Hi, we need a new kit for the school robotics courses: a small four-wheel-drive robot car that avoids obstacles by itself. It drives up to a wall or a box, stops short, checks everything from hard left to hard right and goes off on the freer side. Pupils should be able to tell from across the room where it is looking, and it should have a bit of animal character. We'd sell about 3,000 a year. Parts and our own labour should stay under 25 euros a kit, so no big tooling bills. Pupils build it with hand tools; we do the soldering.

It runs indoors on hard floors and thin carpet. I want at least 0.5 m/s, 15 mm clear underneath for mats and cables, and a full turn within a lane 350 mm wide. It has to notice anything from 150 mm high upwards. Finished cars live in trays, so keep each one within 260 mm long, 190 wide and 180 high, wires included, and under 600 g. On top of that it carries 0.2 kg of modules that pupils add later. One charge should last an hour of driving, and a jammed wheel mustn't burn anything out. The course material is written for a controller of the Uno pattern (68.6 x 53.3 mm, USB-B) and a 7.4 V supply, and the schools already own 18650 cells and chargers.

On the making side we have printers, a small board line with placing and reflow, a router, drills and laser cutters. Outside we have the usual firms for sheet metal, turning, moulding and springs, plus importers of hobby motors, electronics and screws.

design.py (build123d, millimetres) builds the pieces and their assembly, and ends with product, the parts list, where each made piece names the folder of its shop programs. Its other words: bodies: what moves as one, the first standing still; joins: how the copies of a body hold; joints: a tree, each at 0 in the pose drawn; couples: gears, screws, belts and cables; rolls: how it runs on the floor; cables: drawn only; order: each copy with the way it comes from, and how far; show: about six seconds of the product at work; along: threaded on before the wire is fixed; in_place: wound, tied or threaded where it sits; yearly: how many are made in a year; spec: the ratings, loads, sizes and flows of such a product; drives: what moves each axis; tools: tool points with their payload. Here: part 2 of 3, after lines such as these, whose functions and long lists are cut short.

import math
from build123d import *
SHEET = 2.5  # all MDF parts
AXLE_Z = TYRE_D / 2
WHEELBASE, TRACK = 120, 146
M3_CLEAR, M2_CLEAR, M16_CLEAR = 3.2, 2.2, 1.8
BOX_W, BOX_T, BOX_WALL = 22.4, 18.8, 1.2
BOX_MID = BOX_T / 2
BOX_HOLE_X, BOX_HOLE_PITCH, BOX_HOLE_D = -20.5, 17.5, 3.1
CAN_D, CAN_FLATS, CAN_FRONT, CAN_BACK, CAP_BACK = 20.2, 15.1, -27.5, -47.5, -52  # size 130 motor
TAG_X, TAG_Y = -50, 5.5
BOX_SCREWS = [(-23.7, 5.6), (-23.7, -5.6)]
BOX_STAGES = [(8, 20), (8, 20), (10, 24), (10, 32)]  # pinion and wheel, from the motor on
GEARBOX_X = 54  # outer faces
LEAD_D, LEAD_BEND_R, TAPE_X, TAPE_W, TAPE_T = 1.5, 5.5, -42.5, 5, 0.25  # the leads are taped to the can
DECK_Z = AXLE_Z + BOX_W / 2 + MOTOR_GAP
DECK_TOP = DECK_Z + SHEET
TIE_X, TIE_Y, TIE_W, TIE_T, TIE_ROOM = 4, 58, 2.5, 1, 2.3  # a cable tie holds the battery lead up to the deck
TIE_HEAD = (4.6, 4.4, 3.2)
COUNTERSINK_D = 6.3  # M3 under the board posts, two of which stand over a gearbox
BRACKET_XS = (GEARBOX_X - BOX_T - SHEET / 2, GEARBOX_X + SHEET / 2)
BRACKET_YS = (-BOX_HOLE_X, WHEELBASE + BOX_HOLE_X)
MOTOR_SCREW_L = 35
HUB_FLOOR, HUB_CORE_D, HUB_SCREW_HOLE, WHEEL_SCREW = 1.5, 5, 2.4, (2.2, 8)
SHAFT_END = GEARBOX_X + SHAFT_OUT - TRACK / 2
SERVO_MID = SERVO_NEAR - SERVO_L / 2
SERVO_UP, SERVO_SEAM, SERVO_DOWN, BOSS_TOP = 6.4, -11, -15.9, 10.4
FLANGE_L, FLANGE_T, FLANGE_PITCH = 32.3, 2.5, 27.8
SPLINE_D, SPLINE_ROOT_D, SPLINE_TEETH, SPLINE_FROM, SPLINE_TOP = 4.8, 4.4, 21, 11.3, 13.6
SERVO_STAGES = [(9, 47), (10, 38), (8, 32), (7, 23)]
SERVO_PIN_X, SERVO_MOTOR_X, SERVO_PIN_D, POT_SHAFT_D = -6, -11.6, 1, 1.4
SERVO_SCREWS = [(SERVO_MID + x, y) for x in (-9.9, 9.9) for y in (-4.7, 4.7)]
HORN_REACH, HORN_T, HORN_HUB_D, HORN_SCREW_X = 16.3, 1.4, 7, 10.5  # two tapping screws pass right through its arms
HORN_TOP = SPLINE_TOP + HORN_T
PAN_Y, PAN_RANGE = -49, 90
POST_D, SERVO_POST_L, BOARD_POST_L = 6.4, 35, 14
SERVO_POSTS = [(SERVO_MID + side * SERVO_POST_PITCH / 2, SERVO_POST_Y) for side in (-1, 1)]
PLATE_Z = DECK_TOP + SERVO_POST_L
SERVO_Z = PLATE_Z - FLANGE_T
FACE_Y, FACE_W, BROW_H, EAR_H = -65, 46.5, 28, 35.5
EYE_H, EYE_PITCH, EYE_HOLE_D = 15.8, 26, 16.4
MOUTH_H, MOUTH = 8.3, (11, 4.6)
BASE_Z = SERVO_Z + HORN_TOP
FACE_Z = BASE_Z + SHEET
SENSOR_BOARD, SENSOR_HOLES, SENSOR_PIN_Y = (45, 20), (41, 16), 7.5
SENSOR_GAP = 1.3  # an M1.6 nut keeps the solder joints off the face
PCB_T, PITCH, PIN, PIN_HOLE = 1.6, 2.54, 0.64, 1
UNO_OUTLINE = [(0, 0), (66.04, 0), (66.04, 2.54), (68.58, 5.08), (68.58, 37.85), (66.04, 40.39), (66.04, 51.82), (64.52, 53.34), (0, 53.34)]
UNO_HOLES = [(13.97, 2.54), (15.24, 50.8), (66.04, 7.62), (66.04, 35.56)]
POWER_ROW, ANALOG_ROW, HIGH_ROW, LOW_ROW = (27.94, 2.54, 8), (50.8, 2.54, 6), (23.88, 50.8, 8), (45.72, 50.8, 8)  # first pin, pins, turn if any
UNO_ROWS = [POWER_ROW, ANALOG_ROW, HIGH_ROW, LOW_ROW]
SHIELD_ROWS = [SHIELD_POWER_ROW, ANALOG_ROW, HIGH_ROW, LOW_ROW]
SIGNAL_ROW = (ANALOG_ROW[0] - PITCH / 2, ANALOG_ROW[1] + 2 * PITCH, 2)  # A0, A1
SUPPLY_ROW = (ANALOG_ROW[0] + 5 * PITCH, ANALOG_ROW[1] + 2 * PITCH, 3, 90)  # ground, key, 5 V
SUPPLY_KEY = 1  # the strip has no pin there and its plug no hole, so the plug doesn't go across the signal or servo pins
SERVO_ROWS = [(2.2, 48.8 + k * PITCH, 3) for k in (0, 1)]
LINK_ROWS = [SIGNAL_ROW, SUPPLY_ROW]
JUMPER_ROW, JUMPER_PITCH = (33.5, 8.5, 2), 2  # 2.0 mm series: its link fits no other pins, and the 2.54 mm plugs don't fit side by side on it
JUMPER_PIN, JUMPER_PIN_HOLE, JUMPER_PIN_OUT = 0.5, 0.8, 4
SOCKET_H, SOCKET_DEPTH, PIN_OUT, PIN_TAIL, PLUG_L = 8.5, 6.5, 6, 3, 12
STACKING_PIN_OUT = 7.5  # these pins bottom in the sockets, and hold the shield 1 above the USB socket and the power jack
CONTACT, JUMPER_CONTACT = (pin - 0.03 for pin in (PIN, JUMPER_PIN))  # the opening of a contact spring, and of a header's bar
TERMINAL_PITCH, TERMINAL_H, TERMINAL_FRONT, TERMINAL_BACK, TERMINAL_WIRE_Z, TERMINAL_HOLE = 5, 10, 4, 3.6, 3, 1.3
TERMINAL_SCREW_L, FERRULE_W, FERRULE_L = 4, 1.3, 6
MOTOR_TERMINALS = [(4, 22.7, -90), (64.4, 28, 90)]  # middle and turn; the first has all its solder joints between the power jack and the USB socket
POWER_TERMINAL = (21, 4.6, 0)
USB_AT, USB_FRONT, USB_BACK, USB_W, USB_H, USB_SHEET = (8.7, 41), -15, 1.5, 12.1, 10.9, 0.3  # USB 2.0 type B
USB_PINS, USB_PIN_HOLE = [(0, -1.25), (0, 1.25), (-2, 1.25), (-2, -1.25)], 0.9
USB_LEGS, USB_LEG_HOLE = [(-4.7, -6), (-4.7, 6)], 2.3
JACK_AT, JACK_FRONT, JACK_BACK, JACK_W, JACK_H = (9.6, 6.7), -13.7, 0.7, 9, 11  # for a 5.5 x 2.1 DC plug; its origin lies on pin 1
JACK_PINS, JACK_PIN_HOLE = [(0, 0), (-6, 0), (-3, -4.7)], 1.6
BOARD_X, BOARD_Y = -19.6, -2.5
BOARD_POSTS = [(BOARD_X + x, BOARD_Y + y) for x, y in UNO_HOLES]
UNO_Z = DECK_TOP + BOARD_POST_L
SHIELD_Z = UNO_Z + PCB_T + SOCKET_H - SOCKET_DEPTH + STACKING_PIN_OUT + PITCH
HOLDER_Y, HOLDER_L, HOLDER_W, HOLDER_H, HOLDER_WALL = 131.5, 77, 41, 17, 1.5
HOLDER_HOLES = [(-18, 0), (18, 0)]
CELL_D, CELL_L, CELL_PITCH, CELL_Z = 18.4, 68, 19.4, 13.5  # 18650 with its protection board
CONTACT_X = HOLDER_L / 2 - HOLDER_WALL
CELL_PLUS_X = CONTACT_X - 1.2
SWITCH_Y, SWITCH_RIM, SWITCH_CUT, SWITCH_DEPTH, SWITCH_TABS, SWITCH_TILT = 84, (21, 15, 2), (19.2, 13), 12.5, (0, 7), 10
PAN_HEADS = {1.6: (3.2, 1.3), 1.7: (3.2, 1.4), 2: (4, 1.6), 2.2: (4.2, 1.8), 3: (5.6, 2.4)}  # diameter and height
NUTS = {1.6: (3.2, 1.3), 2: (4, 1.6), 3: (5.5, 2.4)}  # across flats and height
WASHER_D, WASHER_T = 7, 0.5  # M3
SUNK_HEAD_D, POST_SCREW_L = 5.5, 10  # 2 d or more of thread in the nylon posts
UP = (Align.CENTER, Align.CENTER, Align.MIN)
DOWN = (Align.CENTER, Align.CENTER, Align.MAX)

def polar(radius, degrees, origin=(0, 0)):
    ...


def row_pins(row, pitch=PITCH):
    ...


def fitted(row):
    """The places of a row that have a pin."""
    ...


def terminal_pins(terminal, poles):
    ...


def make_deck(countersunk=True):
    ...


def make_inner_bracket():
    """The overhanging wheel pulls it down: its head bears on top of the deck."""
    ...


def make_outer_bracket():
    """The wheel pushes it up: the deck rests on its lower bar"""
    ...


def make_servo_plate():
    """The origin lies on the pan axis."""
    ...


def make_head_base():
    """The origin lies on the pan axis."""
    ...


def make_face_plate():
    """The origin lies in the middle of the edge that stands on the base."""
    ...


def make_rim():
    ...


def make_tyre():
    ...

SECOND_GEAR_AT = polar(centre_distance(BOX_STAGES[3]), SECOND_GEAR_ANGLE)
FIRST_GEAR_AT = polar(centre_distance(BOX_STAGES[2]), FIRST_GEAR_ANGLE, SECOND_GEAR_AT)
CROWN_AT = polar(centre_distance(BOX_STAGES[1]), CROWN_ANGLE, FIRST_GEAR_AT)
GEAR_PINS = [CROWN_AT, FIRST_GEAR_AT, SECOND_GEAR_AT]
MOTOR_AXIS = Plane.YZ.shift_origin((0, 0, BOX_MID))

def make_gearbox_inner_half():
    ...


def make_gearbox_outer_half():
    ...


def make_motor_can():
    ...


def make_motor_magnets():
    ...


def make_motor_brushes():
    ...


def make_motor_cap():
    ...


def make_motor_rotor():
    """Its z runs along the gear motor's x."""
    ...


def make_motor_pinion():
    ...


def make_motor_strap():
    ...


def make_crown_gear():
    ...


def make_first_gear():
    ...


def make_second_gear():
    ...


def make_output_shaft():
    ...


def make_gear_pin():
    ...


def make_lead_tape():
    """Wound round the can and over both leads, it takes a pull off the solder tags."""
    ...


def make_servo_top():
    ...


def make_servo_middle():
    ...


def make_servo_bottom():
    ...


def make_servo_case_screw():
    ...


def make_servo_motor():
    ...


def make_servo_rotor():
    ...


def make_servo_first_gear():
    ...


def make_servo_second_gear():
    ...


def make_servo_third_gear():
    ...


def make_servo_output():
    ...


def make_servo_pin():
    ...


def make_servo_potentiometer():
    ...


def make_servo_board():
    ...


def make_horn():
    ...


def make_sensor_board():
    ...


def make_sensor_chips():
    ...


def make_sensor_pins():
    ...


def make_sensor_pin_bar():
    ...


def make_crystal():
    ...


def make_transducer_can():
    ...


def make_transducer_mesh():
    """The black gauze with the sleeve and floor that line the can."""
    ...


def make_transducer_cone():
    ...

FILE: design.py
# ---------------------------------------------------------------- boards and their connectors


def make_controller_board():
    with BuildPart() as board:
        with BuildSketch():
            Polygon(*UNO_OUTLINE, align=None)
            with Locations(*UNO_HOLES):
                Circle(M3_CLEAR / 2, mode=Mode.SUBTRACT)
            with Locations(*[pin for row in UNO_ROWS for pin in row_pins(row)]):
                Circle(PIN_HOLE / 2, mode=Mode.SUBTRACT)
            for at, pins, d in ((USB_AT, USB_PINS, USB_PIN_HOLE), (USB_AT, USB_LEGS, USB_LEG_HOLE), (JACK_AT, JACK_PINS, JACK_PIN_HOLE)):
                with Locations(at), Locations(*pins):
                    Circle(d / 2, mode=Mode.SUBTRACT)
        extrude(amount=PCB_T)
    return board.part


def make_shield_board():
    with BuildPart() as board:
        with BuildSketch():
            Polygon(*UNO_OUTLINE, align=None)
            with Locations(*[pin for row in SHIELD_ROWS + SERVO_ROWS + LINK_ROWS for pin in row_pins(row)]):
                Circle(PIN_HOLE / 2, mode=Mode.SUBTRACT)
            with Locations(*row_pins(JUMPER_ROW, JUMPER_PITCH)):
                Circle(JUMPER_PIN_HOLE / 2, mode=Mode.SUBTRACT)
            with Locations(*[pin for terminal in MOTOR_TERMINALS for pin in terminal_pins(terminal, 5)], *terminal_pins(POWER_TERMINAL, 2)):
                Circle(TERMINAL_HOLE / 2, mode=Mode.SUBTRACT)
        extrude(amount=PCB_T)
    return board.part


def make_socket(count):
    """A 2.54 mm socket strip; its first contact lies on the origin."""
    with BuildPart() as socket:
        with Locations(((count - 1) * PITCH / 2, 0)):
            Box(count * PITCH, PITCH, SOCKET_H, align=UP)
        with Locations(*row_pins((0, 0, count))):
            Box(PIN, 0.3, PIN_TAIL, align=DOWN)
            with Locations((0, 0, SOCKET_H)):
                Box(CONTACT, CONTACT, SOCKET_DEPTH, align=DOWN, mode=Mode.SUBTRACT)
                Cone(0.3, 0.9, 0.6, align=DOWN, mode=Mode.SUBTRACT)
    return socket.part


def make_usb_shell():
    """Folded steel, open underneath, with a flared lip at each side of the mouth."""
    wall = USB_W / 2 - USB_SHEET
    with BuildPart() as shell:
        with Locations((USB_FRONT, 0)):
            Box(USB_BACK - USB_FRONT, USB_W, USB_H, align=(Align.MIN, Align.CENTER, Align.MIN))
            Box(USB_BACK - USB_FRONT - USB_SHEET, 2 * wall, USB_H - USB_SHEET, align=(Align.MIN, Align.CENTER, Align.MIN), mode=Mode.SUBTRACT)
        fillet(shell.edges().filter_by(Axis.X).group_by(Axis.Z)[-1], 2 * USB_SHEET)
        with BuildSketch(Plane.XY.offset(1)):
            Polygon((USB_FRONT, wall), (USB_FRONT, USB_W / 2), (USB_FRONT - 0.4, USB_W / 2 + 0.4), (USB_FRONT - 0.6, USB_W / 2 + 0.2), align=None)
            mirror(about=Plane.XZ)
        extrude(amount=USB_H - 2)
        with Locations(*[(x, math.copysign(wall + USB_SHEET / 2, y)) for x, y in USB_LEGS]):
            Box(1.6, USB_SHEET, PIN_TAIL, align=DOWN)
    return shell.part


def make_usb_insert():
    """The mouth of USB 2.0 type B: 8.45 x 7.78 with two bevelled corners, round a post of 5.6 x 3.18."""
    mouth = Plane.YZ.shift_origin((0, 0, USB_H / 2)).offset(USB_FRONT)
    with BuildPart() as insert:
        with Locations((USB_FRONT, 0)):
            Box(USB_BACK - USB_FRONT - USB_SHEET, USB_W - 2 * USB_SHEET, USB_H - USB_SHEET, align=(Align.MIN, Align.CENTER, Align.MIN))
        with BuildSketch(mouth) as room:
            Rectangle(8.45, 7.78)
            chamfer(room.vertices().group_by(Axis.Y)[-1], 1.4)
            Rectangle(5.6, 3.18, mode=Mode.SUBTRACT)
        extrude(amount=8.9, mode=Mode.SUBTRACT)
        with Locations(*USB_PINS):
            Box(0.3, PIN, PIN_TAIL, align=DOWN)
    return insert.part


def make_power_jack():
    mouth = Plane.YZ.shift_origin((0, 0, JACK_H - JACK_W / 2)).offset(JACK_FRONT)
    with BuildPart() as jack:
        with Locations((JACK_FRONT, 0)):
            Box(3.5, JACK_W, JACK_H, align=(Align.MIN, Align.CENTER, Align.MIN))
            Box(JACK_BACK - JACK_FRONT, JACK_W, JACK_H - JACK_W / 2, align=(Align.MIN, Align.CENTER, Align.MIN))
        with BuildSketch(mouth):
            Circle(JACK_W / 2 - 0.5)
        extrude(amount=JACK_BACK - JACK_FRONT)
        with BuildSketch(mouth):  # room for the plug, round the centre pin
            Circle(3.2)
            Circle(1, mode=Mode.SUBTRACT)
        extrude(amount=10, mode=Mode.SUBTRACT)
        with Locations(*JACK_PINS):
            Box(1, 0.5, 2 * PIN_TAIL)
    return jack.part


def make_header_pin(out, pitch=PITCH, side=PIN):
    with BuildPart() as pin:
        with Locations((0, 0, -PIN_TAIL)):
            Box(side, side, PIN_TAIL + pitch + out, align=UP)
    return pin.part


def make_header_bar(count, pitch=PITCH, contact=CONTACT):
    with BuildPart() as bar:
        with BuildSketch():
            with Locations(((count - 1) * pitch / 2, 0)):
                Rectangle(count * pitch, pitch)
            with Locations((pitch * (count - 1) / 2, 0)), GridLocations(pitch, pitch, count + 1, 2):
                Rectangle(0.6, 0.6, rotation=45, mode=Mode.SUBTRACT)
            with Locations(*row_pins((0, 0, count), pitch)):
                Rectangle(contact, contact, mode=Mode.SUBTRACT)
        extrude(amount=pitch)
    return bar.part


def make_terminal_housing(poles):
    """A 5.0 mm screw terminal; the wires enter from -y."""
    with BuildPart() as housing:
        with BuildSketch(Plane.YZ):
            Polygon((-TERMINAL_FRONT, 0), (TERMINAL_BACK, 0), (TERMINAL_BACK, 6.4), (TERMINAL_BACK - 1, TERMINAL_H), (1.4 - TERMINAL_FRONT, TERMINAL_H), (-TERMINAL_FRONT, 6.4), align=None)
        extrude(amount=poles * TERMINAL_PITCH / 2, both=True)
        with GridLocations(TERMINAL_PITCH, 1, poles, 1):
            with Locations((0, -TERMINAL_FRONT, 1.2)):
                Box(3.8, TERMINAL_FRONT + 2.4, 5.2, align=(Align.CENTER, Align.MIN, Align.MIN), mode=Mode.SUBTRACT)
            with Locations((0, 0, 6)):
                Cylinder(1.9, TERMINAL_H, align=UP, mode=Mode.SUBTRACT)
            Cylinder(0.5, 4, mode=Mode.SUBTRACT)
    return housing.part


def make_terminal_clamp():
    with BuildPart() as clamp:
        with Locations((0, 0, 1.2)):
            Box(3.8, 4.8, 5.2, align=UP)
            Cylinder(0.5, 1.2 + PIN_TAIL + 0.4, align=DOWN)
        with Locations((0, 0, TERMINAL_WIRE_Z - PIN / 2)):  # the wire's way, and the M2.5 thread above it
            Box(2.6, 6, 2.2, align=UP, mode=Mode.SUBTRACT)
            Cylinder(1.25, 5, align=UP, mode=Mode.SUBTRACT)
    return clamp.part


def make_terminal_screw():
    """Its tip lies on z = 0."""
    with BuildPart() as screw:
        Cylinder(1.25, TERMINAL_SCREW_L, align=UP)
        with Locations((0, 0, TERMINAL_SCREW_L)):
            Cylinder(1.8, 1.5, align=UP)
        with Locations((0, 0, TERMINAL_SCREW_L + 1.5)):
            Box(4, 0.6, 1.4, mode=Mode.SUBTRACT)
    return screw.part


def make_plug(count, key=None):
    """A jumper housing for 0.64 mm pins, blind at its key; its mouth lies on z = 0, the wire leaves at the top."""
    with BuildPart() as plug:
        with Locations(((count - 1) * PITCH / 2, 0)):
            Box(count * PITCH - 0.06, PITCH - 0.06, PLUG_L, align=UP)
        chamfer(plug.edges().filter_by(Axis.Z), 0.15)
        with Locations(*[(k * PITCH, 0) for k in range(count) if k != key]):
            Box(CONTACT, CONTACT, PIN_OUT + 0.5, align=UP, mode=Mode.SUBTRACT)
            with Locations((0, 0, PLUG_L)):
                Box(1.7, 1.7, 3, align=DOWN, mode=Mode.SUBTRACT)
            with Locations((0, -PITCH / 2, 7)):  # window of the contact's latch
                Box(1.2, 0.6, 3, mode=Mode.SUBTRACT)
    return plug.part


def make_plug_pin():
    with BuildPart() as pin:
        Box(PIN, PIN, 2 * PIN_OUT + 1)
    return pin.part


def make_ferrule():
    """Crimped square on a battery lead; it lies along y."""
    with BuildPart() as ferrule:
        Box(FERRULE_W, FERRULE_L, FERRULE_W, align=UP)
        fillet(ferrule.edges().filter_by(Axis.Y), 0.25)
    return ferrule.part


def make_jumper():
    with BuildPart() as jumper:
        with Locations((JUMPER_PITCH / 2, 0)):
            Box(2 * JUMPER_PITCH, JUMPER_PITCH, JUMPER_PIN_OUT + 0.5, align=UP)
        with Locations(*row_pins((0, 0, 2), JUMPER_PITCH)):
            Box(JUMPER_CONTACT, JUMPER_CONTACT, JUMPER_PIN_OUT + 0.5, align=UP, mode=Mode.SUBTRACT)
    return jumper.part


# ---------------------------------------------------------------- supply (bought)


def make_holder():
    with BuildPart() as tray:
        with BuildSketch():
            RectangleRounded(HOLDER_L, HOLDER_W, 2)
        extrude(amount=HOLDER_H)
        with Locations((0, 0, HOLDER_WALL)):
            Box(2 * CONTACT_X, HOLDER_W - 2.4, HOLDER_H, align=UP, mode=Mode.SUBTRACT)
            with GridLocations(52, 1, 2, 1):  # cradles, whose lips snap over the cells
                Box(1.5, HOLDER_W - 2.4, CELL_Z + 3 - HOLDER_WALL, align=UP)
        with BuildSketch(Plane.YZ), Locations((0, CELL_Z)), GridLocations(CELL_PITCH, 1, 2, 1):
            Circle(CELL_D / 2)
        extrude(amount=CONTACT_X, both=True, mode=Mode.SUBTRACT)
        with Locations((0, 0, HOLDER_H)):  # room for fingers
            Box(24, HOLDER_W, 5, align=DOWN, mode=Mode.SUBTRACT)
        with Locations(*HOLDER_HOLES):
            Cylinder(M3_CLEAR / 2, 2 * HOLDER_WALL, mode=Mode.SUBTRACT)
        with BuildSketch(Plane.YZ.offset(CONTACT_X)), Locations((0, CELL_Z)), GridLocations(CELL_PITCH, 1, 2, 1):  # ways out for the leads
            Circle(1)
        extrude(amount=HOLDER_WALL, mode=Mode.SUBTRACT)
    return tray.part


def make_holder_contacts():
    """A stud for each cell's plus and a conical spring for its minus, drawn a little into the cell; a strip joins the cells in series."""
    length = CONTACT_X - 0.4 - (CELL_L - CELL_PLUS_X)
    coil = Helix(pitch=length / 3, height=length, radius=3, cone_angle=-7)
    with BuildPart() as spring:
        with BuildSketch(Plane(coil @ 0, z_dir=coil % 0)):
            Circle(0.35)
        sweep(path=coil, is_frenet=True)
    with BuildPart() as contacts:
        with Locations((0.2 - CONTACT_X, 0, CELL_Z)):
            Box(0.4, CELL_PITCH + 7, 7)
        with Locations((CONTACT_X - 0.2, 0, CELL_Z)), GridLocations(1, CELL_PITCH, 1, 2):
            Box(0.4, 7, 7)
        for side in (-1, 1):
            with Locations(Location((side * CELL_PLUS_X, side * CELL_PITCH / 2, CELL_Z), (0, 90 * side, 0))):
                Cylinder(2.5, 1, align=UP)
            with Locations(Location((side * (CONTACT_X - 0.4), -side * CELL_PITCH / 2, CELL_Z), (0, -90 * side, 0))):
                add(spring.part)
    return contacts.part


def make_cell():
    with BuildPart() as cell:
        Cylinder(CELL_D / 2, CELL_L - 1.2, align=UP)
        fillet(cell.edges().filter_by(GeomType.CIRCLE), 0.6)
        Cylinder(3.3, CELL_L, align=UP)
    return cell.part


def make_switch_housing():
    (length, width, rim), (cut_l, cut_w) = SWITCH_RIM, SWITCH_CUT
    with BuildPart() as housing:
        with BuildSketch():
            RectangleRounded(length, width, 1)
        extrude(amount=rim)
        chamfer(housing.faces().sort_by(Axis.Z)[-1].edges(), 0.5)
        Box(cut_l - 0.3, cut_w - 0.3, SWITCH_DEPTH, align=DOWN)
        with BuildSketch(Plane.XZ):  # snap wedges
            Polygon((cut_l / 2 - 0.2, 0.2 - SHEET), (cut_l / 2 + 0.5, -SHEET - 0.5), (cut_l / 2 - 0.2, -8), align=None)
            mirror(about=Plane.YZ)
        extrude(amount=2.8, both=True)
        with Locations((0, 0, -4.5)):
            Box(cut_l - 2.3, cut_w - 1.7, 10, align=UP, mode=Mode.SUBTRACT)
        with Locations(Location((0, 0, rim / 2), (90, 0, 0))):
            Cylinder(0.65, cut_w - 0.8, mode=Mode.SUBTRACT)
        with Locations(*[(x, 0, -SWITCH_DEPTH) for x in SWITCH_TABS]):
            Box(0.8, 4.8, 6, align=DOWN)
    return housing.part


def make_switch_rocker():
    """The origin lies on its pivot."""
    r, slope = SWITCH_CUT[0] / 2 - 1.3, math.tan(math.radians(SWITCH_TILT))
    with BuildPart() as rocker:
        with BuildSketch(Plane.XZ):
            Circle(r)
            Polygon((0, 1.3), (-r, 1.3 + r * slope), (-r, -2), (r, -2), (r, 1.3 + r * slope), align=None, mode=Mode.INTERSECT)
        extrude(amount=SWITCH_CUT[1] / 2 - 1, both=True)
        Cylinder(0.6, SWITCH_CUT[1] - 0.9, rotation=(90, 0, 0))
    return rocker.part


def make_cable_tie():
    """Closed through the deck and round the battery lead; the deck's top lies on z = 0."""
    with BuildPart() as tie:
        with BuildSketch(Plane.XZ):
            for t, mode in ((TIE_T, Mode.ADD), (0, Mode.SUBTRACT)):
                lead, side, under = TIE_ROOM / 2 + t, TIE_X - TIE_T / 2 + t, -SHEET - t
                half = [(lead, -SHEET - TIE_ROOM - t), (lead, under), (side, under), (side, t)]
                Polygon(*half, *[(-x, z) for x, z in reversed(half)], align=None, mode=mode)
        extrude(amount=TIE_W / 2, both=True)
        Box(*TIE_HEAD, align=UP)
    return tie.part


# ---------------------------------------------------------------- fasteners (bought)


def make_screw(d, length, pointed=False):
    """A cross-recessed screw; the face that bears lies on z = 0."""
    head_d, head_h = PAN_HEADS[d]
    with BuildPart() as screw:
        Cylinder(head_d / 2, head_h, align=UP)
        fillet(screw.edges().sort_by(Axis.Z)[-1], 0.55 * head_h)
        tip = 0.8 * d if pointed else 0.12 * d
        Cylinder(d / 2, length - tip, align=DOWN)
        with Locations((0, 0, -length)):
            Cone(0.1 * d if pointed else 0.38 * d, d / 2, tip, align=UP)
        with Locations((0, 0, head_h)):
            Box(0.5 * head_d, 0.12 * head_d, 0.6 * head_h, align=DOWN, mode=Mode.SUBTRACT)
            Box(0.12 * head_d, 0.5 * head_d, 0.6 * head_h, align=DOWN, mode=Mode.SUBTRACT)
    return screw.part


def make_sunk_screw():
    """M3; the top of its head lies on z = 0."""
    rim, head_h = (COUNTERSINK_D - SUNK_HEAD_D) / 2, (COUNTERSINK_D - 3) / 2
    with BuildPart() as screw:
        with BuildSketch(Plane.XZ):
            Polygon((0, 0), (0, -POST_SCREW_L), (1.15, -POST_SCREW_L), (1.5, 0.35 - POST_SCREW_L), (1.5, -head_h), (SUNK_HEAD_D / 2, -rim), (SUNK_HEAD_D / 2, 0), align=None)
        revolve(axis=Axis.Z)
        Box(2.8, 0.7, 1.2, align=DOWN, mode=Mode.SUBTRACT)
        Box(0.7, 2.8, 1.2, align=DOWN, mode=Mode.SUBTRACT)
    return screw.part


def make_washer():
    with BuildPart() as washer:
        Cylinder(WASHER_D / 2, WASHER_T, align=UP)
        Cylinder(M3_CLEAR / 2, WASHER_T, align=UP, mode=Mode.SUBTRACT)
    return washer.part


def make_nut(d):
    flats, height = NUTS[d]
    with BuildPart() as nut:
        Cylinder(0.58 * flats, height, align=UP)
        chamfer(nut.edges().filter_by(GeomType.CIRCLE), 0.07 * flats)
        with BuildSketch():
            RegularPolygon(flats / 2, 6, major_radius=False)
            Circle(d / 2, mode=Mode.SUBTRACT)
        extrude(amount=height, mode=Mode.INTERSECT)
    return nut.part


def make_post(length):
    with BuildPart() as post:
        Cylinder(POST_D / 2, length, align=UP)
        chamfer(post.edges().filter_by(GeomType.CIRCLE), 0.3)
        Cylinder(1.5, length, align=UP, mode=Mode.SUBTRACT)  # M3
    return post.part


# ---------------------------------------------------------------- places

FLIP = Rot(180, 0, 0)
CORNERS = {"front left": (1, 0), "front right": (-1, 0), "rear left": (1, WHEELBASE), "rear right": (-1, WHEELBASE)}  # the car's left is +x
MOTORS = [Plane((side * (GEARBOX_X - BOX_T), y, AXLE_Z), x_dir=(0, 1 if y else -1, 0), z_dir=(side, 0, 0)).location for side, y in CORNERS.values()]
ROTORS = [motor * MOTOR_AXIS.location for motor in MOTORS]
WHEELS = [motor * Pos(0, 0, TRACK / 2 - GEARBOX_X + BOX_T) for motor in MOTORS]
INNER_BRACKETS, OUTER_BRACKETS = ([Plane((side * x - facing * SHEET / 2, y, AXLE_Z), x_dir=(0, facing, 0), z_dir=(facing, 0, 0)).location  # each faces its axle
                                   for y, facing in zip(BRACKET_YS, (-1, 1)) for side in (1, -1)] for x in BRACKET_XS)
MOTOR_BOLTS = [motor * Pos(BOX_HOLE_X, side * BOX_HOLE_PITCH / 2, 0) for motor in MOTORS for side in (-1, 1)]
SERVO = Pos(0, PAN_Y, SERVO_Z)
SERVO_BOLTS = [SERVO * Pos(SERVO_MID + side * FLANGE_PITCH / 2, 0, 0) for side in (-1, 1)]
FACE = Plane.XZ.shift_origin((0, 0, FACE_Z)).offset(-FACE_Y - SHEET).location
SENSOR = FACE * Pos(0, EYE_H, -SENSOR_GAP)
EYES = [SENSOR * Pos(side * EYE_PITCH / 2, 0, 0) for side in (-1, 1)]
SENSOR_BOLTS = [SENSOR * Pos(a * SENSOR_HOLES[0] / 2, b * SENSOR_HOLES[1] / 2, 0) for a in (-1, 1) for b in (-1, 1)]
SENSOR_PLUGS = [Pos((SENSOR * Pos((k - 1.5) * PITCH, SENSOR_PIN_Y + PITCH, -PCB_T - PITCH / 2)).position) for k in range(4)]  # ground, echo, trigger, 5 V
UNO, SHIELD = Pos(BOARD_X, BOARD_Y, UNO_Z), Pos(BOARD_X, BOARD_Y, SHIELD_Z)
HOLDER = Pos(0, HOLDER_Y, DECK_TOP)
SWITCH = Pos(0, SWITCH_Y, DECK_TOP)


def on_top(board, x, y, turn=0):
    return board * Pos(x, y, PCB_T) * Rot(0, 0, turn)


def upright(board, row):
    return on_top(board, *row[:2], *row[3:])


def hanging(row):
    return SHIELD * Pos(*row[:2]) * FLIP


SIGNAL_PLUGS = [on_top(SHIELD, *pin) * Pos(0, 0, PITCH) for pin in row_pins(SIGNAL_ROW)]  # A0, A1
SERVO_PLUG, SUPPLY_PLUG = (upright(SHIELD, row) * Pos(0, 0, PITCH) for row in (SERVO_ROWS[0], SUPPLY_ROW))
MOTOR_PLUGS = [on_top(SHIELD, *terminal) * Pos(k * TERMINAL_PITCH, -TERMINAL_FRONT - 0.2, TERMINAL_WIRE_Z) * Rot(90, 0, 0) for terminal in MOTOR_TERMINALS for k in (-2, -1, 1, 2)]
STACKING_PINS = [hanging(row) * Pos(k * PITCH, 0) for row in SHIELD_ROWS for k in range(row[2])]
HEADER_PINS = [upright(SHIELD, row) * Pos(k * PITCH, 0) for row in SERVO_ROWS + LINK_ROWS for k in fitted(row)]
JUMPER_PINS = [on_top(SHIELD, *pin) for pin in row_pins(JUMPER_ROW, JUMPER_PITCH)]
MOTOR_POLES = [on_top(SHIELD, *pin, terminal[2]) for terminal in MOTOR_TERMINALS for pin in terminal_pins(terminal, 5)]
POWER_POLES = [on_top(SHIELD, *pin, POWER_TERMINAL[2]) for pin in terminal_pins(POWER_TERMINAL, 2)]
TERMINAL_SCREWS = [at * Pos(0, 0, TERMINAL_WIRE_Z - PIN / 2 + wire_d) for poles, wire_d in ((MOTOR_POLES, PIN), (POWER_POLES, FERRULE_W)) for at in poles]
FERRULES = [at * Pos(0, FERRULE_L / 2 - TERMINAL_FRONT, TERMINAL_WIRE_Z - PIN / 2) for at in POWER_POLES]

if __name__ == "__main__":
    inner_bracket, outer_bracket, rim, tyre, gear_pin = make_inner_bracket(), make_outer_bracket(), make_rim(), make_tyre(), make_gear_pin()
    tape, ferrule, washer, wheel_screw = make_lead_tape(), make_ferrule(), make_washer(), make_screw(*WHEEL_SCREW, pointed=True)
    inner_half, outer_half, strap = make_gearbox_inner_half(), make_gearbox_outer_half(), make_motor_strap()
    can, magnets, cap, brushes, rotor, pinion = make_motor_can(), make_motor_magnets(), make_motor_cap(), make_motor_brushes(), make_motor_rotor(), make_motor_pinion()
    crown, first_gear, second_gear, output_shaft = make_crown_gear(), make_first_gear(), make_second_gear(), make_output_shaft()
    gearbox_screw, case_screw, motor_screw, deck_screw = make_screw(1.7, 12, pointed=True), make_servo_case_screw(), make_screw(3, MOTOR_SCREW_L), make_sunk_screw()
    post_screw, m3x8, m2x8, m16x8, horn_screw = make_screw(3, POST_SCREW_L), make_screw(3, 8), make_screw(2, 8), make_screw(1.6, 8), make_screw(1.7, 5, pointed=True)
    m3_nut, m2_nut, m16_nut, servo_post, board_post = make_nut(3), make_nut(2), make_nut(1.6), make_post(SERVO_POST_L), make_post(BOARD_POST_L)
    transducer, mesh, cone, cell = make_transducer_can(), make_transducer_mesh(), make_transducer_cone(), make_cell()
    socket8, plug, plug_pin, header_pin, stacking_pin = make_socket(8), make_plug(1), make_plug_pin(), make_header_pin(PIN_OUT), make_header_pin(STACKING_PIN_OUT)
    terminal, clamp, terminal_screw = make_terminal_housing(5), make_terminal_clamp(), make_terminal_screw()
    bars, jumper_pin = {count: make_header_bar(count) for count in (2, 3, 6, 8)}, make_header_pin(JUMPER_PIN_OUT, JUMPER_PITCH, JUMPER_PIN)
    assembly = Compound(children=[
        Pos(0, 0, DECK_Z) * make_deck(),  # Deck-1
        *[at * inner_bracket for at in INNER_BRACKETS],  # Inner bracket
        *[at * outer_bracket for at in OUTER_BRACKETS],  # Outer bracket
        Pos(0, PAN_Y, PLATE_Z) * make_servo_plate(),  # Servo plate-1
        Pos(0, PAN_Y, BASE_Z) * make_head_base(),  # Head base-1
        FACE * make_face_plate(),  # Face-1
        *[at * rim for at in WHEELS],  # Rim
        *[at * tyre for at in WHEELS],  # Tyre
        UNO * make_controller_board(),  # Controller board-1
        SHIELD * make_shield_board(),  # Motor shield board-1
        *[at * inner_half for at in MOTORS],  # Gearbox inner half
        *[at * outer_half for at in MOTORS],  # Gearbox outer half
        *[at * Pos(x, y, 1.8) * FLIP * gearbox_screw for at in MOTORS for x, y in BOX_SCREWS],  # Gearbox screw
        *[at * Pos(x, y, BOX_MID) * gear_pin for at in MOTORS for x, y in GEAR_PINS],  # Gear pin
        *[at * can for at in MOTORS],  # Motor can
        *[at * magnets for at in MOTORS],  # Motor magnets
        *[at * cap for at in MOTORS],  # Motor cap
        *[at * brushes for at in MOTORS],  # Motor brushes
        *[at * strap for at in MOTORS],  # Motor strap
        *[at * rotor for at in ROTORS],  # Motor rotor
        *[at * pinion for at in ROTORS],  # Motor pinion
        *[at * Pos(*CROWN_AT) * crown for at in MOTORS],  # Crown gear
        *[at * Pos(*FIRST_GEAR_AT) * first_gear for at in MOTORS],  # First gear
        *[at * Pos(*SECOND_GEAR_AT) * second_gear for at in MOTORS],  # Second gear
        *[at * output_shaft for at in MOTORS],  # Output shaft
        *[at * tape for at in MOTORS],  # Lead tape
        *[at * Pos(0, 0, SHAFT_END + HUB_FLOOR) * wheel_screw for at in WHEELS],  # Wheel screw
        *[at * Pos(0, 0, BOX_T + SHEET) * motor_screw for at in MOTOR_BOLTS],  # Motor screw
        *[at * Pos(0, 0, -SHEET) * FLIP * m3_nut for at in MOTOR_BOLTS],  # M3 nut
        *[HOLDER * Pos(x, y, -SHEET) * FLIP * m3_nut for x, y in HOLDER_HOLES],  # M3 nut
        *[Pos(x, y, DECK_TOP) * servo_post for x, y in SERVO_POSTS],  # Servo post
        *[Pos(x, y, DECK_TOP) * board_post for x, y in BOARD_POSTS],  # Board post
        *[Pos(x, y, DECK_Z) * FLIP * deck_screw for x, y in BOARD_POSTS],  # Deck screw
        *[Pos(x, y, DECK_Z - WASHER_T) * washer for x, y in SERVO_POSTS],  # M3 washer
        *[Pos(x, y, PLATE_Z + SHEET) * washer for x, y in SERVO_POSTS],  # M3 washer
        *[Pos(x, y, UNO_Z + PCB_T) * washer for x, y in BOARD_POSTS],  # M3 washer
        *[Pos(x, y, DECK_Z - WASHER_T) * FLIP * post_screw for x, y in SERVO_POSTS],  # Post screw
        *[Pos(x, y, PLATE_Z + SHEET + WASHER_T) * post_screw for x, y in SERVO_POSTS],  # Post screw
        *[Pos(x, y, UNO_Z + PCB_T + WASHER_T) * m3x8 for x, y in BOARD_POSTS],  # M3 screw
        *[HOLDER * Pos(x, y, HOLDER_WALL) * m3x8 for x, y in HOLDER_HOLES],  # M3 screw
        SERVO * make_servo_top(),  # Servo top case-1
        SERVO * make_servo_middle(),  # Servo middle case-1
        SERVO * make_servo_bottom(),  # Servo bottom case-1
        *[SERVO * Pos(x, y, SERVO_DOWN + 0.7) * FLIP * case_screw for x, y in SERVO_SCREWS],  # Servo case screw
        SERVO * Pos(SERVO_MOTOR_X, 0) * make_servo_motor(),  # Servo motor-1
        SERVO * Pos(SERVO_MOTOR_X, 0) * make_servo_rotor(),  # Servo rotor-1
        SERVO * Pos(SERVO_PIN_X, 0) * make_servo_pin(),  # Servo gear pin-1
        SERVO * Pos(SERVO_PIN_X, 0) * make_servo_first_gear(),  # Servo first gear-1
        SERVO * make_servo_second_gear(),  # Servo second gear-1
        SERVO * Pos(SERVO_PIN_X, 0) * make_servo_third_gear(),  # Servo third gear-1
        SERVO * make_servo_output(),  # Servo output-1
        SERVO * make_servo_potentiometer(),  # Servo potentiometer-1
        SERVO * make_servo_board(),  # Servo control board-1
        SERVO * make_horn(),  # Horn-1
        SERVO * Pos(0, 0, HORN_TOP - 0.6) * make_screw(2, 5),  # Horn centre screw-1
        *[Pos(side * HORN_SCREW_X, PAN_Y, FACE_Z) * horn_screw for side in (-1, 1)],  # Horn screw
        *[at * Pos(0, 0, FLANGE_T + SHEET) * m2x8 for at in SERVO_BOLTS],  # Servo screw
        *[at * FLIP * Rot(0, 0, 30) * m2_nut for at in SERVO_BOLTS],  # M2 nut
        SENSOR * make_sensor_board(),  # Sensor board-1
        SENSOR * make_sensor_chips(),  # Sensor chips-1
        SENSOR * make_sensor_pins(),  # Sensor pins-1
        SENSOR * make_sensor_pin_bar(),  # Sensor pin bar-1
        SENSOR * Pos(0, MOUTH_H - EYE_H) * make_crystal(),  # Sensor crystal-1
        *[at * transducer for at in EYES],  # Transducer can
        *[at * mesh for at in EYES],  # Transducer mesh
        *[at * cone for at in EYES],  # Transducer cone
        *[at * Pos(0, 0, SENSOR_GAP + SHEET) * m16x8 for at in SENSOR_BOLTS],  # Sensor screw
        *[at * m16_nut for at in SENSOR_BOLTS],  # Sensor nut
        *[at * Pos(0, 0, -PCB_T) * FLIP * m16_nut for at in SENSOR_BOLTS],  # Sensor nut
        *[upright(UNO, row) * socket8 for row in (POWER_ROW, HIGH_ROW, LOW_ROW)],  # Socket 8-way
        upright(UNO, ANALOG_ROW) * make_socket(6),  # Socket 6-way-1
        on_top(UNO, *USB_AT) * make_usb_shell(),  # USB shell-1
        on_top(UNO, *USB_AT) * make_usb_insert(),  # USB insert-1
        on_top(UNO, *JACK_AT) * make_power_jack(),  # Power jack-1
        *[hanging(row) * bars[8] for row in SHIELD_ROWS[2:]],  # Header bar 8-way
        *[hanging(row) * bars[6] for row in SHIELD_ROWS[:2]],  # Header bar 6-way
        *[upright(SHIELD, row) * bars[3] for row in (*SERVO_ROWS, SUPPLY_ROW)],  # Header bar 3-way
        upright(SHIELD, SIGNAL_ROW) * bars[2],  # Header bar 2-way-1
        *[at * stacking_pin for at in STACKING_PINS],  # Stacking pin
        *[at * header_pin for at in HEADER_PINS],  # Header pin
        upright(SHIELD, JUMPER_ROW) * make_header_bar(2, JUMPER_PITCH, JUMPER_CONTACT),  # Jumper header bar-1
        *[at * jumper_pin for at in JUMPER_PINS],  # Jumper header pin
        upright(SHIELD, JUMPER_ROW) * Pos(0, 0, JUMPER_PITCH) * make_jumper(),  # Power jumper-1
        *[on_top(SHIELD, *at) * terminal for at in MOTOR_TERMINALS],  # Motor terminal housing
        on_top(SHIELD, *POWER_TERMINAL) * make_terminal_housing(2),  # Power terminal housing-1
        *[at * clamp for at in MOTOR_POLES + POWER_POLES],  # Terminal clamp
        *[at * terminal_screw for at in TERMINAL_SCREWS],  # Terminal screw
        *[at * plug for at in SENSOR_PLUGS + SIGNAL_PLUGS],  # Jumper socket
        SUPPLY_PLUG * make_plug(3, SUPPLY_KEY),  # Sensor supply plug-1
        *[at * plug for at in MOTOR_PLUGS],  # Motor plug housing
        *[at * plug_pin for at in MOTOR_PLUGS],  # Motor plug pin
        *[at * ferrule for at in FERRULES],  # Ferrule
        SERVO_PLUG * make_plug(3),  # Servo plug-1
        HOLDER * make_holder(),  # Cell holder-1
        HOLDER * make_holder_contacts(),  # Cell holder contacts-1
        *[HOLDER * Pos(side * (CELL_PLUS_X - CELL_L), side * CELL_PITCH / 2, CELL_Z) * Rot(0, 90 * side, 0) * cell for side in (-1, 1)],  # Cell
        SWITCH * make_switch_housing(),  # Switch housing-1
        SWITCH * Pos(0, 0, SWITCH_RIM[2] / 2) * Rot(0, SWITCH_TILT, 0) * make_switch_rocker(),  # Switch rocker-1
        Pos(0, TIE_Y, DECK_TOP) * make_cable_tie(),  # Cable tie-1
    ])

# ---------------------------------------------------------------- product

GEAR_MOTOR = "TT gear motor with gearbox 1:48, 3-6 V, 200 rpm, 1 A stalled, shaft on one side"
WHEEL_UNIT = "TT wheel 65 x 26, five-spoke rim with tyre, push-on hub 5.4 with flats 3.7"
SERVO_UNIT = "SG90 hobby servo 9 g with gearbox 1:261, 4.8 V, 0.18 N m stalled"
SENSOR_UNIT = "HC-SR04 ultrasonic range sensor module, 5 V 15 mA, 2 to 400 cm"
HOLDER_UNIT = "battery holder 2 x 18650, 77 x 41 x 17, leads, 7.4 V"
SWITCH_UNIT = "KCD1 snap-in rocker switch, 1-pole, 6 A"
TERMINAL_UNIT = "KF301 screw terminal block for boards, 5.0 mm pitch, 300 V, 10 A"
STRIP_UNIT = "pin strip for boards, 2.54 mm pitch, 3 A"
JUMPER_STRIP_UNIT = "pin strip for boards, 2.0 mm pitch, 2 A"
STACKING_UNIT = "pin strip for boards with long pins, 2.54 mm pitch, 13 overall, 3 A"
USB_UNIT = "USB 2.0 type B socket for boards, right-angle"
PLUG_UNIT = "jumper wire's pin plug, 2.54 mm, 3 A"
MDF, YELLOW, WHITE, BLACK, BLUE = "#dcb27c wood", "#e3c212 plastic", "white plastic", "black plastic", "#1b2c80 plastic"


def series(name, first, last):
    return [f"{name}-{n}" for n in range(first, last + 1)]


def ones(*names):
    return [f"{name}-1" for name in names]


def part(unit, material, finish, grams, **more):
    return {"bought": unit, "material": material, "finish": finish, "grams": grams, **more}


def thread(male, d, pitch, start, end):
    return {"male": male, "d": d, "pitch": pitch, "from": [0, 0, start], "to": [0, 0, end]}


def spot(place, *local):
    return [round(v, 2) for v in (place * Pos(*local)).position]


def way(place, *local):
    return [round(v, 3) for v in (place * Pos(*local)).position - place.position]


def hinge(name, at, axis, **more):
    return {"name": name, "type": "hinge", "on": "chassis", "moves": name, "at": at, "axis": axis, **more}


def mesh_with(follows, drive, stage, between, **more):
    return {"follows": follows, "drive": drive, "ratio": -stage[1] / stage[0], "between": between, **more}


def put(names, source, travel):
    return {"put": names, "from": source, "travel": travel}

def gear_motor_copies(n):
    names = ("Gearbox inner half", "Gearbox outer half", "Motor can", "Motor magnets", "Motor cap", "Motor brushes", "Motor strap", "Motor rotor", "Motor pinion", "Crown gear", "First gear", "Second gear", "Output shaft")
    return [f"{name}-{n}" for name in names] + series("Gearbox screw", 2 * n - 1, 2 * n) + series("Gear pin", 3 * n - 2, 3 * n)


def headers(rows, pin):
    """The bar and the pins of each of the shield's strips on those rows."""
    counts, pins = [row[2] for row in rows], [len(fitted(row)) for row in rows]
    return [[f"Header bar {count}-way-{counts[:k + 1].count(count)}", *series(pin, sum(pins[:k]) + 1, sum(pins[:k + 1]))] for k, count in enumerate(counts)]


def wire(colour, start, points, end, d=1.5):
    """start, end: body, point and the way that the wire runs there. The first point moves with the start."""
    return {"d": d, "finish": f"{colour} plastic", "through": [start, [start[0], list(points[0])], *[["chassis", list(p)] for p in points[1:]], end]}


def leaving(plug, body="chassis", pin=0):
    return [body, spot(plug, pin * PITCH, 0, PLUG_L - 2.5), way(plug, 0, 0, 1)]


def entering(plug, pin=0):
    return ["chassis", spot(plug, pin * PITCH, 0, PLUG_L - 2.5), way(plug, 0, 0, -1)]


def motor_lead(colour, plug, points, n, upper):
    """From a plug at the shield to motor n, where it turns back under the tape to its tag."""
    motor = MOTORS[n - 1]
    y, z = TAG_Y * way(motor, 0, 1, 0)[2] * (1 if upper else -1), BOX_MID - (CAN_FLATS + LEAD_D) / 2
    turn = [polar(LEAD_BEND_R, angle, (TAPE_X, z - LEAD_BEND_R)) for angle in range(-90, 91, 45)] + [(TAPE_X - TAPE_W / 2, z)]
    return wire(colour, leaving(MOTOR_PLUGS[plug]), points + [spot(motor, u, y, w) for u, w in turn], ["chassis", spot(motor, TAG_X + 0.5, y, z), way(motor, -1, 0, 0)], LEAD_D)


def power_pole(k):
    return ["chassis", spot(FERRULES[k], 0, 0.5 - FERRULE_L / 2, FERRULE_W / 2), [0, 1, 0]]


def holder_lead(side):
    return ["chassis", spot(HOLDER, CONTACT_X, side * CELL_PITCH / 2, CELL_Z), [1, 0, 0]]


def switch_tab(k, direction):
    return ["chassis", spot(SWITCH, SWITCH_TABS[k], 0, -SWITCH_DEPTH - 6), [0, 0, direction]]


ACROSS_X, ACROSS_Y, ACROSS_XY = (1, 0, 0), (0, 1, 0), (0.7, 0.7, 0)
SERVO_LEAD = [((8, PAN_Y, 67.7), ACROSS_Y), ((11.8, -47.5, 64.3), ACROSS_Y), ((8.8, -44, 59.5), ACROSS_Y), ((3.4, -40.5, 56), ACROSS_Y), ((0, -37, 50), ACROSS_XY), ((-0.5, -36, 44.5), ACROSS_X), ((1.5, -34, 38), ACROSS_X),
              ((7, -27, 34), ACROSS_X), ((11, -14, 35.5), ACROSS_X), ((8, 10, 39.5), ACROSS_X), ((-6, 38, 39.5), ACROSS_XY), ((-19, 55, 38), ACROSS_XY), ((-25.5, 61, 41.5), ACROSS_Y), ((-26.5, 61.5, 46.5), ACROSS_Y),
              ((-26.5, 60.5, 59.5), ACROSS_XY), ((-23, 59, 72.5), ACROSS_X), ((-16.5, 59, 85), ACROSS_X), ((-15, 59.3, 96), ACROSS_X), ((-15, 53.3, 101.5), ACROSS_X), ((-15, 47.1, 97), ACROSS_X)]


def servo_core(colour, k):
    points = [[round(p + 1.15 * k * a, 2) for p, a in zip(point, across)] for point, across in SERVO_LEAD]
    return wire(colour, ["chassis", spot(SERVO, 3.5, 1.15 * k, SERVO_SEAM - 0.8), [1, 0, 0]], points, entering(SERVO_PLUG, k + 1), 1.1)


bodies = {"chassis": ["Deck-1"]}
joints, couples, drives, joins, motor_steps, wheel_steps = [], [], [], [], [], []
for n, ((corner, (side, _)), motor) in enumerate(zip(CORNERS.items(), MOTORS), 1):
    train = [(f"{corner} wheel", f"Output shaft-{n}", (0, 0)), (f"{corner} second gear", f"Second gear-{n}", SECOND_GEAR_AT), (f"{corner} first gear", f"First gear-{n}", FIRST_GEAR_AT), (f"{corner} crown", f"Crown gear-{n}", CROWN_AT)]
    for name, gear, at in train:
        bodies[name] = [gear]
        joints.append(hinge(name, spot(motor, *at, BOX_MID), [1, 0, 0]))
    bodies[f"{corner} wheel"] += [f"Rim-{n}", f"Tyre-{n}", f"Wheel screw-{n}"]
    bodies[f"{corner} rotor"] = [f"Motor rotor-{n}", f"Motor pinion-{n}"]
    joints.append(hinge(f"{corner} rotor", spot(motor, CAN_FRONT, 0, BOX_MID), way(motor, side, 0, 0)))
    couples += [mesh_with(fast[0], slow[0], stage, [fast[1], slow[1]]) for slow, fast, stage in zip(train, train[1:], BOX_STAGES[::-1])]
    couples.append(mesh_with(f"{corner} rotor", f"{corner} crown", BOX_STAGES[0], [f"Motor pinion-{n}", f"Crown gear-{n}"], unit=True))
    drives.append({"joint": f"{corner} wheel", "by": [f"Motor can-{n}", f"Motor rotor-{n}"], "rated": 0.018, "peak": 0.06, "speed": 1200})  # at the 0.35 A that its fuse holds, and stalled on its bridge at 7.4 V; 200 rpm free
    joins += [[f"Rim-{n}", f"Output shaft-{n}", "press"], [f"Lead tape-{n}", f"Motor can-{n}", "glue"]]  # the hub is a push fit by hand, and the tape sticks by itself
    outside, inside = [side, 0, 0], [-side, 0, 0]
    bench = [{"put": gear_motor_copies(n)}, {"put": [f"Lead tape-{n}"], "in_place": "wound"}, put([f"Outer bracket-{n}"], outside, 12), put(series("Motor screw", 2 * n - 1, 2 * n), outside, 40)]
    motor_steps += [{"group": f"{corner} motor", "steps": bench}, put([f"@{corner} motor"], outside, 60), put(series("M3 nut", 2 * n - 1, 2 * n), inside, 14)]
    wheel_steps += [put([f"Rim-{n}", f"Tyre-{n}"], outside, 30), put([f"Wheel screw-{n}"], outside, 35)]

SENSOR_COPIES = ones("Sensor board", "Sensor chips", "Sensor pins", "Sensor pin bar", "Sensor crystal") + [f"Transducer {name}-{n}" for name in ("can", "mesh", "cone") for n in (1, 2)]
SERVO_TRAIN = [("pan", "Servo output-1", 0), ("servo third gear", "Servo third gear-1", SERVO_PIN_X), ("servo second gear", "Servo second gear-1", 0), ("servo first gear", "Servo first gear-1", SERVO_PIN_X), ("servo rotor", "Servo rotor-1", SERVO_MOTOR_X)]
SERVO_COPIES = ones("Servo top case", "Servo middle case", "Servo bottom case", "Servo motor", "Servo gear pin", "Servo potentiometer", "Servo control board") + series("Servo case screw", 1, 4) + [gear for _, gear, _ in SERVO_TRAIN]
bodies["head"] = ones("Servo output", "Horn", "Horn centre screw", "Head base", "Face") + series("Horn screw", 1, 2) + SENSOR_COPIES + series("Sensor screw", 1, 4) + series("Sensor nut", 1, 8) + series("Jumper socket", 1, 4)
joints.append(hinge("pan", spot(SERVO, 0, 0, BOSS_TOP), [0, 0, 1], moves="head", range=[-PAN_RANGE, PAN_RANGE]))
for name, gear, x in SERVO_TRAIN[1:]:
    bodies[name] = [gear]
    joints.append(hinge(name, spot(SERVO, x, 0, 0), [0, 0, 1]))
couples += [mesh_with(fast[0], slow[0], stage, [fast[1], slow[1]]) for slow, fast, stage in zip(SERVO_TRAIN, SERVO_TRAIN[1:], SERVO_STAGES[::-1])]
drives.append({"joint": "pan", "by": ["Servo motor-1", "Servo rotor-1"], "rated": 0.06, "peak": 0.18, "speed": 500})
bodies["power switch"] = ["Switch rocker-1"]
joints.append(hinge("power switch", spot(SWITCH, 0, 0, SWITCH_RIM[2] / 2), [0, -1, 0], range=[0, 2 * SWITCH_TILT]))

SOCKETS = ["Socket 8-way-1", "Socket 6-way-1", "Socket 8-way-2", "Socket 8-way-3"]
USB_SOCKET = ones("USB shell", "USB insert")
STACKING_HEADERS, UPRIGHT_HEADERS = headers(SHIELD_ROWS, "Stacking pin"), headers(SERVO_ROWS + LINK_ROWS, "Header pin")
UPRIGHT_HEADERS.append(["Jumper header bar-1", *series("Jumper header pin", 1, len(JUMPER_PINS))])
SERVO_PINS, _, SIGNAL_PINS, SUPPLY_PINS, POWER_PINS = [pins for _, *pins in UPRIGHT_HEADERS]
TERMINALS = [[housing, *series("Terminal clamp", *poles), *series("Terminal screw", *poles)] for housing, poles in (("Motor terminal housing-1", (1, 5)), ("Motor terminal housing-2", (6, 10)), ("Power terminal housing-1", (11, 12)))]
joins += [["Face-1", "Head base-1", "glue"], ["Switch housing-1", "Deck-1", "snap"]]
joins += [[socket, "Controller board-1", "solder"] for socket in SOCKETS + USB_SOCKET + ["Power jack-1"]]
joins += [[lead, "Motor shield board-1", "solder"] for lead in series("Stacking pin", 1, len(STACKING_PINS)) + series("Header pin", 1, len(HEADER_PINS)) + POWER_PINS + series("Terminal clamp", 1, len(TERMINAL_SCREWS))]
joins += [[bar, pin, "press"] for bar, *pins in STACKING_HEADERS + UPRIGHT_HEADERS for pin in pins]
joins += [[pin, socket, "press"] for (_, *pins), socket in zip(STACKING_HEADERS, SOCKETS) for pin in pins]
joins += [[link, pin, "press"] for link, pins in (("Servo plug-1", SERVO_PINS), ("Sensor supply plug-1", SUPPLY_PINS), ("Power jumper-1", POWER_PINS)) for pin in pins]
joins += [[f"Jumper socket-{n}", pin, "press"] for n, pin in enumerate(["Sensor pins-1"] * 4 + SIGNAL_PINS, 1)]
joins += [[cell, "Cell holder-1", "snap"] for cell in series("Cell", 1, 2)]
ABOVE, BELOW, LEFT, RIGHT, FRONT, BEHIND = [0, 0, 1], [0, 0, -1], [1, 0, 0], [-1, 0, 0], [0, -1, 0], [0, 1, 0]

product = {
    "name": "4WD obstacle-avoiding robot car",
    "yearly": 3000,
    "pieces": {
        "Deck": {"folder": "deck", "material": "MDF", "finish": MDF},
        "Inner bracket": {"folder": "inner_bracket", "material": "MDF", "finish": MDF},
        "Outer bracket": {"folder": "outer_bracket", "material": "MDF", "finish": MDF},
        "Servo plate": {"folder": "servo_plate", "material": "MDF", "finish": MDF},
        "Head base": {"folder": "head_base", "material": "MDF", "finish": MDF},
        "Face": {"folder": "face", "material": "MDF", "finish": MDF},
        "Controller board": {"folder": "controller_board", "material": "FR4", "finish": "#1a5fa8 plastic"},
        "Motor shield board": {"folder": "motor_shield_board", "material": "FR4", "finish": "#1a5fa8 plastic"},
        "Rim": part(WHEEL_UNIT, "ABS", YELLOW, 10.5),
        "Tyre": part(WHEEL_UNIT, "TPE", "#56585c rubber", 17),
        "Gearbox inner half": part(GEAR_MOTOR, "ABS", YELLOW, 3),
        "Gearbox outer half": part(GEAR_MOTOR, "ABS", YELLOW, 3),
        "Gearbox screw": part(GEAR_MOTOR, "steel", "zinc steel", 0.25),
        "Gear pin": part(GEAR_MOTOR, "hardened steel", "steel", 0.25),
        "Motor can": part(GEAR_MOTOR, "steel", "zinc steel", 5.9),
        "Motor magnets": part(GEAR_MOTOR, "ferrite", "blackened steel", 4.2),
        "Motor cap": part(GEAR_MOTOR, "nylon", BLACK, 0.6),
        "Motor brushes": part(GEAR_MOTOR, "phosphor bronze", "brass", 0.1),
        "Motor strap": part(GEAR_MOTOR, "PC", "clear", 0.3),
        "Motor rotor": part(GEAR_MOTOR, "steel, copper", "copper", 8),
        "Motor pinion": part(GEAR_MOTOR, "acetal", WHITE, 0.05),
        "Crown gear": part(GEAR_MOTOR, "acetal", WHITE, 0.3),
        "First gear": part(GEAR_MOTOR, "acetal", WHITE, 0.3),
        "Second gear": part(GEAR_MOTOR, "acetal", WHITE, 0.4),
        "Output shaft": part(GEAR_MOTOR, "acetal", WHITE, 1.5),
        "Servo top case": part(SERVO_UNIT, "PC", BLUE, 1),
        "Servo middle case": part(SERVO_UNIT, "PC", BLUE, 0.85),
        "Servo bottom case": part(SERVO_UNIT, "PC", BLUE, 0.55),
        "Servo case screw": part(SERVO_UNIT, "steel", "zinc steel", 0.12),
        "Servo motor": part(SERVO_UNIT, "steel, ferrite", "zinc steel", 3),
        "Servo rotor": part(SERVO_UNIT, "steel, copper", "copper", 1.2),
        "Servo gear pin": part(SERVO_UNIT, "hardened steel", "steel", 0.07),
        "Servo first gear": part(SERVO_UNIT, "acetal", WHITE, 0.1),
        "Servo second gear": part(SERVO_UNIT, "acetal", WHITE, 0.1),
        "Servo third gear": part(SERVO_UNIT, "acetal", WHITE, 0.2),
        "Servo output": part(SERVO_UNIT, "acetal", WHITE, 0.45, threads=[thread(False, 2, 0.4, SPLINE_TOP, SPLINE_TOP - 5.5)]),
        "Servo potentiometer": part(SERVO_UNIT, "nylon, carbon track", "#7fd36a plastic", 0.5),
        "Servo control board": part(SERVO_UNIT, "FR4", "green plastic", 0.4),
        "Horn": part("two-arm horn for micro servos, 21 teeth, 33 long", "acetal", WHITE, 0.35),
        "Sensor board": part(SENSOR_UNIT, "FR4", "#1a5fa8 plastic", 2.7),
        "Sensor chips": part(SENSOR_UNIT, "epoxy", BLACK, 0.4),
        "Sensor pins": part(SENSOR_UNIT, "brass, tinned", "tin", 0.2),
        "Sensor pin bar": part(SENSOR_UNIT, "PBT", BLACK, 0.1),
        "Sensor crystal": part(SENSOR_UNIT, "steel", "nickel", 0.5),
        "Transducer can": part(SENSOR_UNIT, "aluminium", "aluminium", 1.3),
        "Transducer mesh": part(SENSOR_UNIT, "nylon", BLACK, 0.7),
        "Transducer cone": part(SENSOR_UNIT, "aluminium, piezo ceramic", "aluminium", 0.3),
        **{f"Socket {n}-way": part(f"socket strip, {n} contacts at 2.54 mm, 3 A", "PBT, phosphor bronze contacts", BLACK, 0.07 * n) for n in (6, 8)},
        "USB shell": part(USB_UNIT, "steel, nickel plated", "nickel", 1.6),
        "USB insert": part(USB_UNIT, "PBT, phosphor bronze contacts", WHITE, 2.2),
        "Power jack": part("DC power jack 5.5 x 2.1 for boards, 2.5 A", "PBT, phosphor bronze contacts", BLACK, 1.4),
        **{f"Header bar {n}-way": part(unit, "PBT", BLACK, 0.02 * n) for n, unit in ((2, STRIP_UNIT), (3, STRIP_UNIT), (6, STACKING_UNIT), (8, STACKING_UNIT))},
        "Stacking pin": part(STACKING_UNIT, "brass, tinned", "tin", 0.045),
        "Header pin": part(STRIP_UNIT, "brass, tinned", "tin", 0.04),
        "Jumper header bar": part(JUMPER_STRIP_UNIT, "PBT", BLACK, 0.02),
        "Jumper header pin": part(JUMPER_STRIP_UNIT, "brass, tinned", "tin", 0.02),
        **{f"{name} terminal housing": part(TERMINAL_UNIT, "PA66", "#1457c4 plastic", 0.26 * n) for name, n in (("Motor", 5), ("Power", 2))},
        "Terminal clamp": part(TERMINAL_UNIT, "brass, tinned", "tin", 0.45, threads=[thread(False, 2.5, 0.45, 6.4, 4.9)]),
        "Terminal screw": part(TERMINAL_UNIT, "steel", "zinc steel", 0.25, threads=[thread(True, 2.5, 0.45, TERMINAL_SCREW_L, 0)]),
        "Power jumper": part("jumper link 2.0 mm, 2 A", "PBT, phosphor bronze contact", "yellow plastic", 0.07),
        "Jumper socket": part("jumper wire's socket plug, 2.54 mm, 3 A", "ABS, brass contact", BLACK, 0.15),
        "Sensor supply plug": part("jumper wires' socket plug, 3 places with a blind key in the middle, 2.54 mm, 3 A", "ABS, brass contacts", BLACK, 0.4),
        "Servo plug": part("servo lead's socket plug, 3 poles, 2.54 mm, 3 A", "ABS, brass contacts", BLACK, 0.45),
        "Motor plug housing": part(PLUG_UNIT, "ABS", BLACK, 0.07),
        "Motor plug pin": part(PLUG_UNIT, "brass, tinned", "tin", 0.045),
        "Ferrule": part("wire-end ferrule 0.5 mm2 x 6, crimped", "copper, tinned", "tin", 0.07),
        "Lead tape": part("self-adhesive insulating tape 5 wide, two turns", "PVC", BLACK, 0.11),
        "Cable tie": part("cable tie 2.5 x 100, cut off at its head", "PA66", BLACK, 0.14),
        "Cell holder": part(HOLDER_UNIT, "PP", BLACK, 10),
        "Cell holder contacts": part(HOLDER_UNIT, "spring steel, nickel plated", "nickel", 1.4, flexible=True),
        "Cell": part("18650 lithium-ion cell 3.7 V 2200 mAh with protection circuit", "steel can in a sleeve", "#b57bd0 plastic", 45),
        "Switch housing": part(SWITCH_UNIT, "PA66", BLACK, 3),
        "Switch rocker": part(SWITCH_UNIT, "PA66", BLACK, 0.9),
        **{name: part(f"round standoff M3 x {length}, tapped through, nylon", "nylon", WHITE, round(0.029 * length, 1), threads=[thread(False, 3, 0.5, 0, length)])
           for name, length in (("Servo post", SERVO_POST_L), ("Board post", BOARD_POST_L))},
        "Deck screw": part(f"countersunk screw M3 x {POST_SCREW_L}, cross recess, to ISO 7046", "steel", "zinc steel", 0.6, threads=[thread(True, 3, 0.5, -1.65, -POST_SCREW_L)]),
        "Motor screw": {"bought": f"ISO7045 M3x{MOTOR_SCREW_L}"},
        "Post screw": {"bought": f"ISO7045 M3x{POST_SCREW_L}"},
        "M3 washer": {"bought": "ISO7089 M3"},
        "Wheel screw": {"bought": "TAPPING {}x{}".format(*WHEEL_SCREW)},
        "M3 screw": {"bought": "ISO7045 M3x8"},
        "Servo screw": {"bought": "ISO7045 M2x8"},
        "Horn centre screw": {"bought": "ISO7045 M2x5"},
        "Sensor screw": {"bought": "ISO7045 M1.6x8"},
        "Horn screw": {"bought": "TAPPING 1.7x5"},
        "M3 nut": {"bought": "ISO4032 M3"},
        "M2 nut": {"bought": "ISO4032 M2"},
        "Sensor nut": {"bought": "ISO4032 M1.6"},
    },
    "bodies": bodies,
    "joins": joins,
    "joints": joints,
    "couples": couples,
    "drives": drives,
    "rolls": {"along": FRONT, "wheels": [[f"{corner} wheel", f"Tyre-{n}"] for n, corner in enumerate(CORNERS, 1)]},
    "tools": [{"on": "Deck-1", "at": [0, WHEELBASE / 2, DECK_TOP], "payload_kg": 0.2}],  # added modules; an estimate
    # 7.4 V rail (8.4 V full): two protected cells; red lead through the 6 A rocker switch, which cuts them off, to the shield's power terminal and its resettable fuse
    #   (holds 2.5 A, trips at 5 A; the car draws 1.3 A running, and 4.5 A at most as it starts); brown lead back. It feeds both bridges, the servo's converter
    #   and, through the power jumper and a diode that keeps USB and the power jack off the cells, the controller's VIN.
    # Bridges: L293B, 1 A a channel, with thermal shutdown, and Schottky diodes beside them; they lose 1.7 V running and 2.3 to 2.5 V stalled.
    #   A motor (6 ohm) takes 0.2 A running and 0.4 A for the second of a turn; stalled, 0.78 A at 7.4 V and 0.91 A on full cells.
    #   Each has a resettable fuse of its own (0.5 ohm, holds 0.35 A, trips at 0.7 A), which may not trip for a jammed wheel at 90% duty on weak cells.
    #   Each enable has a pull-down, so the wheels stay off until the program drives it.
    # Servo rail: 5 V from the shield's 2 A step-down converter, for the servo alone (0.7 A stalled, 0.3 W lost).
    # Logic rail: 5 V from the controller's regulator, for the processor, the shield's logic and the sensor (15 mA): 0.2 A at most, 0.6 W into its copper fields.
    # 3.3 V rail: 50 mA from a regulator on the controller to its power socket, for added modules.
    # USB: 5 V through a 0.5 A fuse and a diode to the logic rail; a TVS array at the socket clamps it and both data lines.
    # Right motors: bridge U1, terminal at -x; brown and red to the front, orange and yellow to the rear.
    # Left motors: bridge U2, terminal at +x; black and white to the front, blue and green to the rear.
    # Servo with its potentiometer: brown ground, red 5 V of the servo rail, orange pulses from D10.
    # Sensor: white ground, orange echo to A1, red trigger from A0, blue 5 V; white and blue share a keyed plug at the shield. Their loop over the head takes up the panning.
    "cables": [
        wire("white", leaving(SENSOR_PLUGS[0], "head"), [(-6.4, -54, 145.5), (-6.8, -47, 154.5), (-4.9, -38, 159), (0, -26, 154.5), (11, -14, 137.5), (34, -1.5, 104.5), (42.5, 4, 96.5)], entering(SUPPLY_PLUG, 0)),
        wire("orange", leaving(SENSOR_PLUGS[1], "head"), [(-1.8, -56.5, 142.5), (-5, -50, 147.5), (-9, -42, 152.5), (-10, -33, 155), (-4.7, -23, 150.5), (9, -12, 135.5), (28, 1, 111.5), (33.5, 5, 97.5)], entering(SIGNAL_PLUGS[1])),
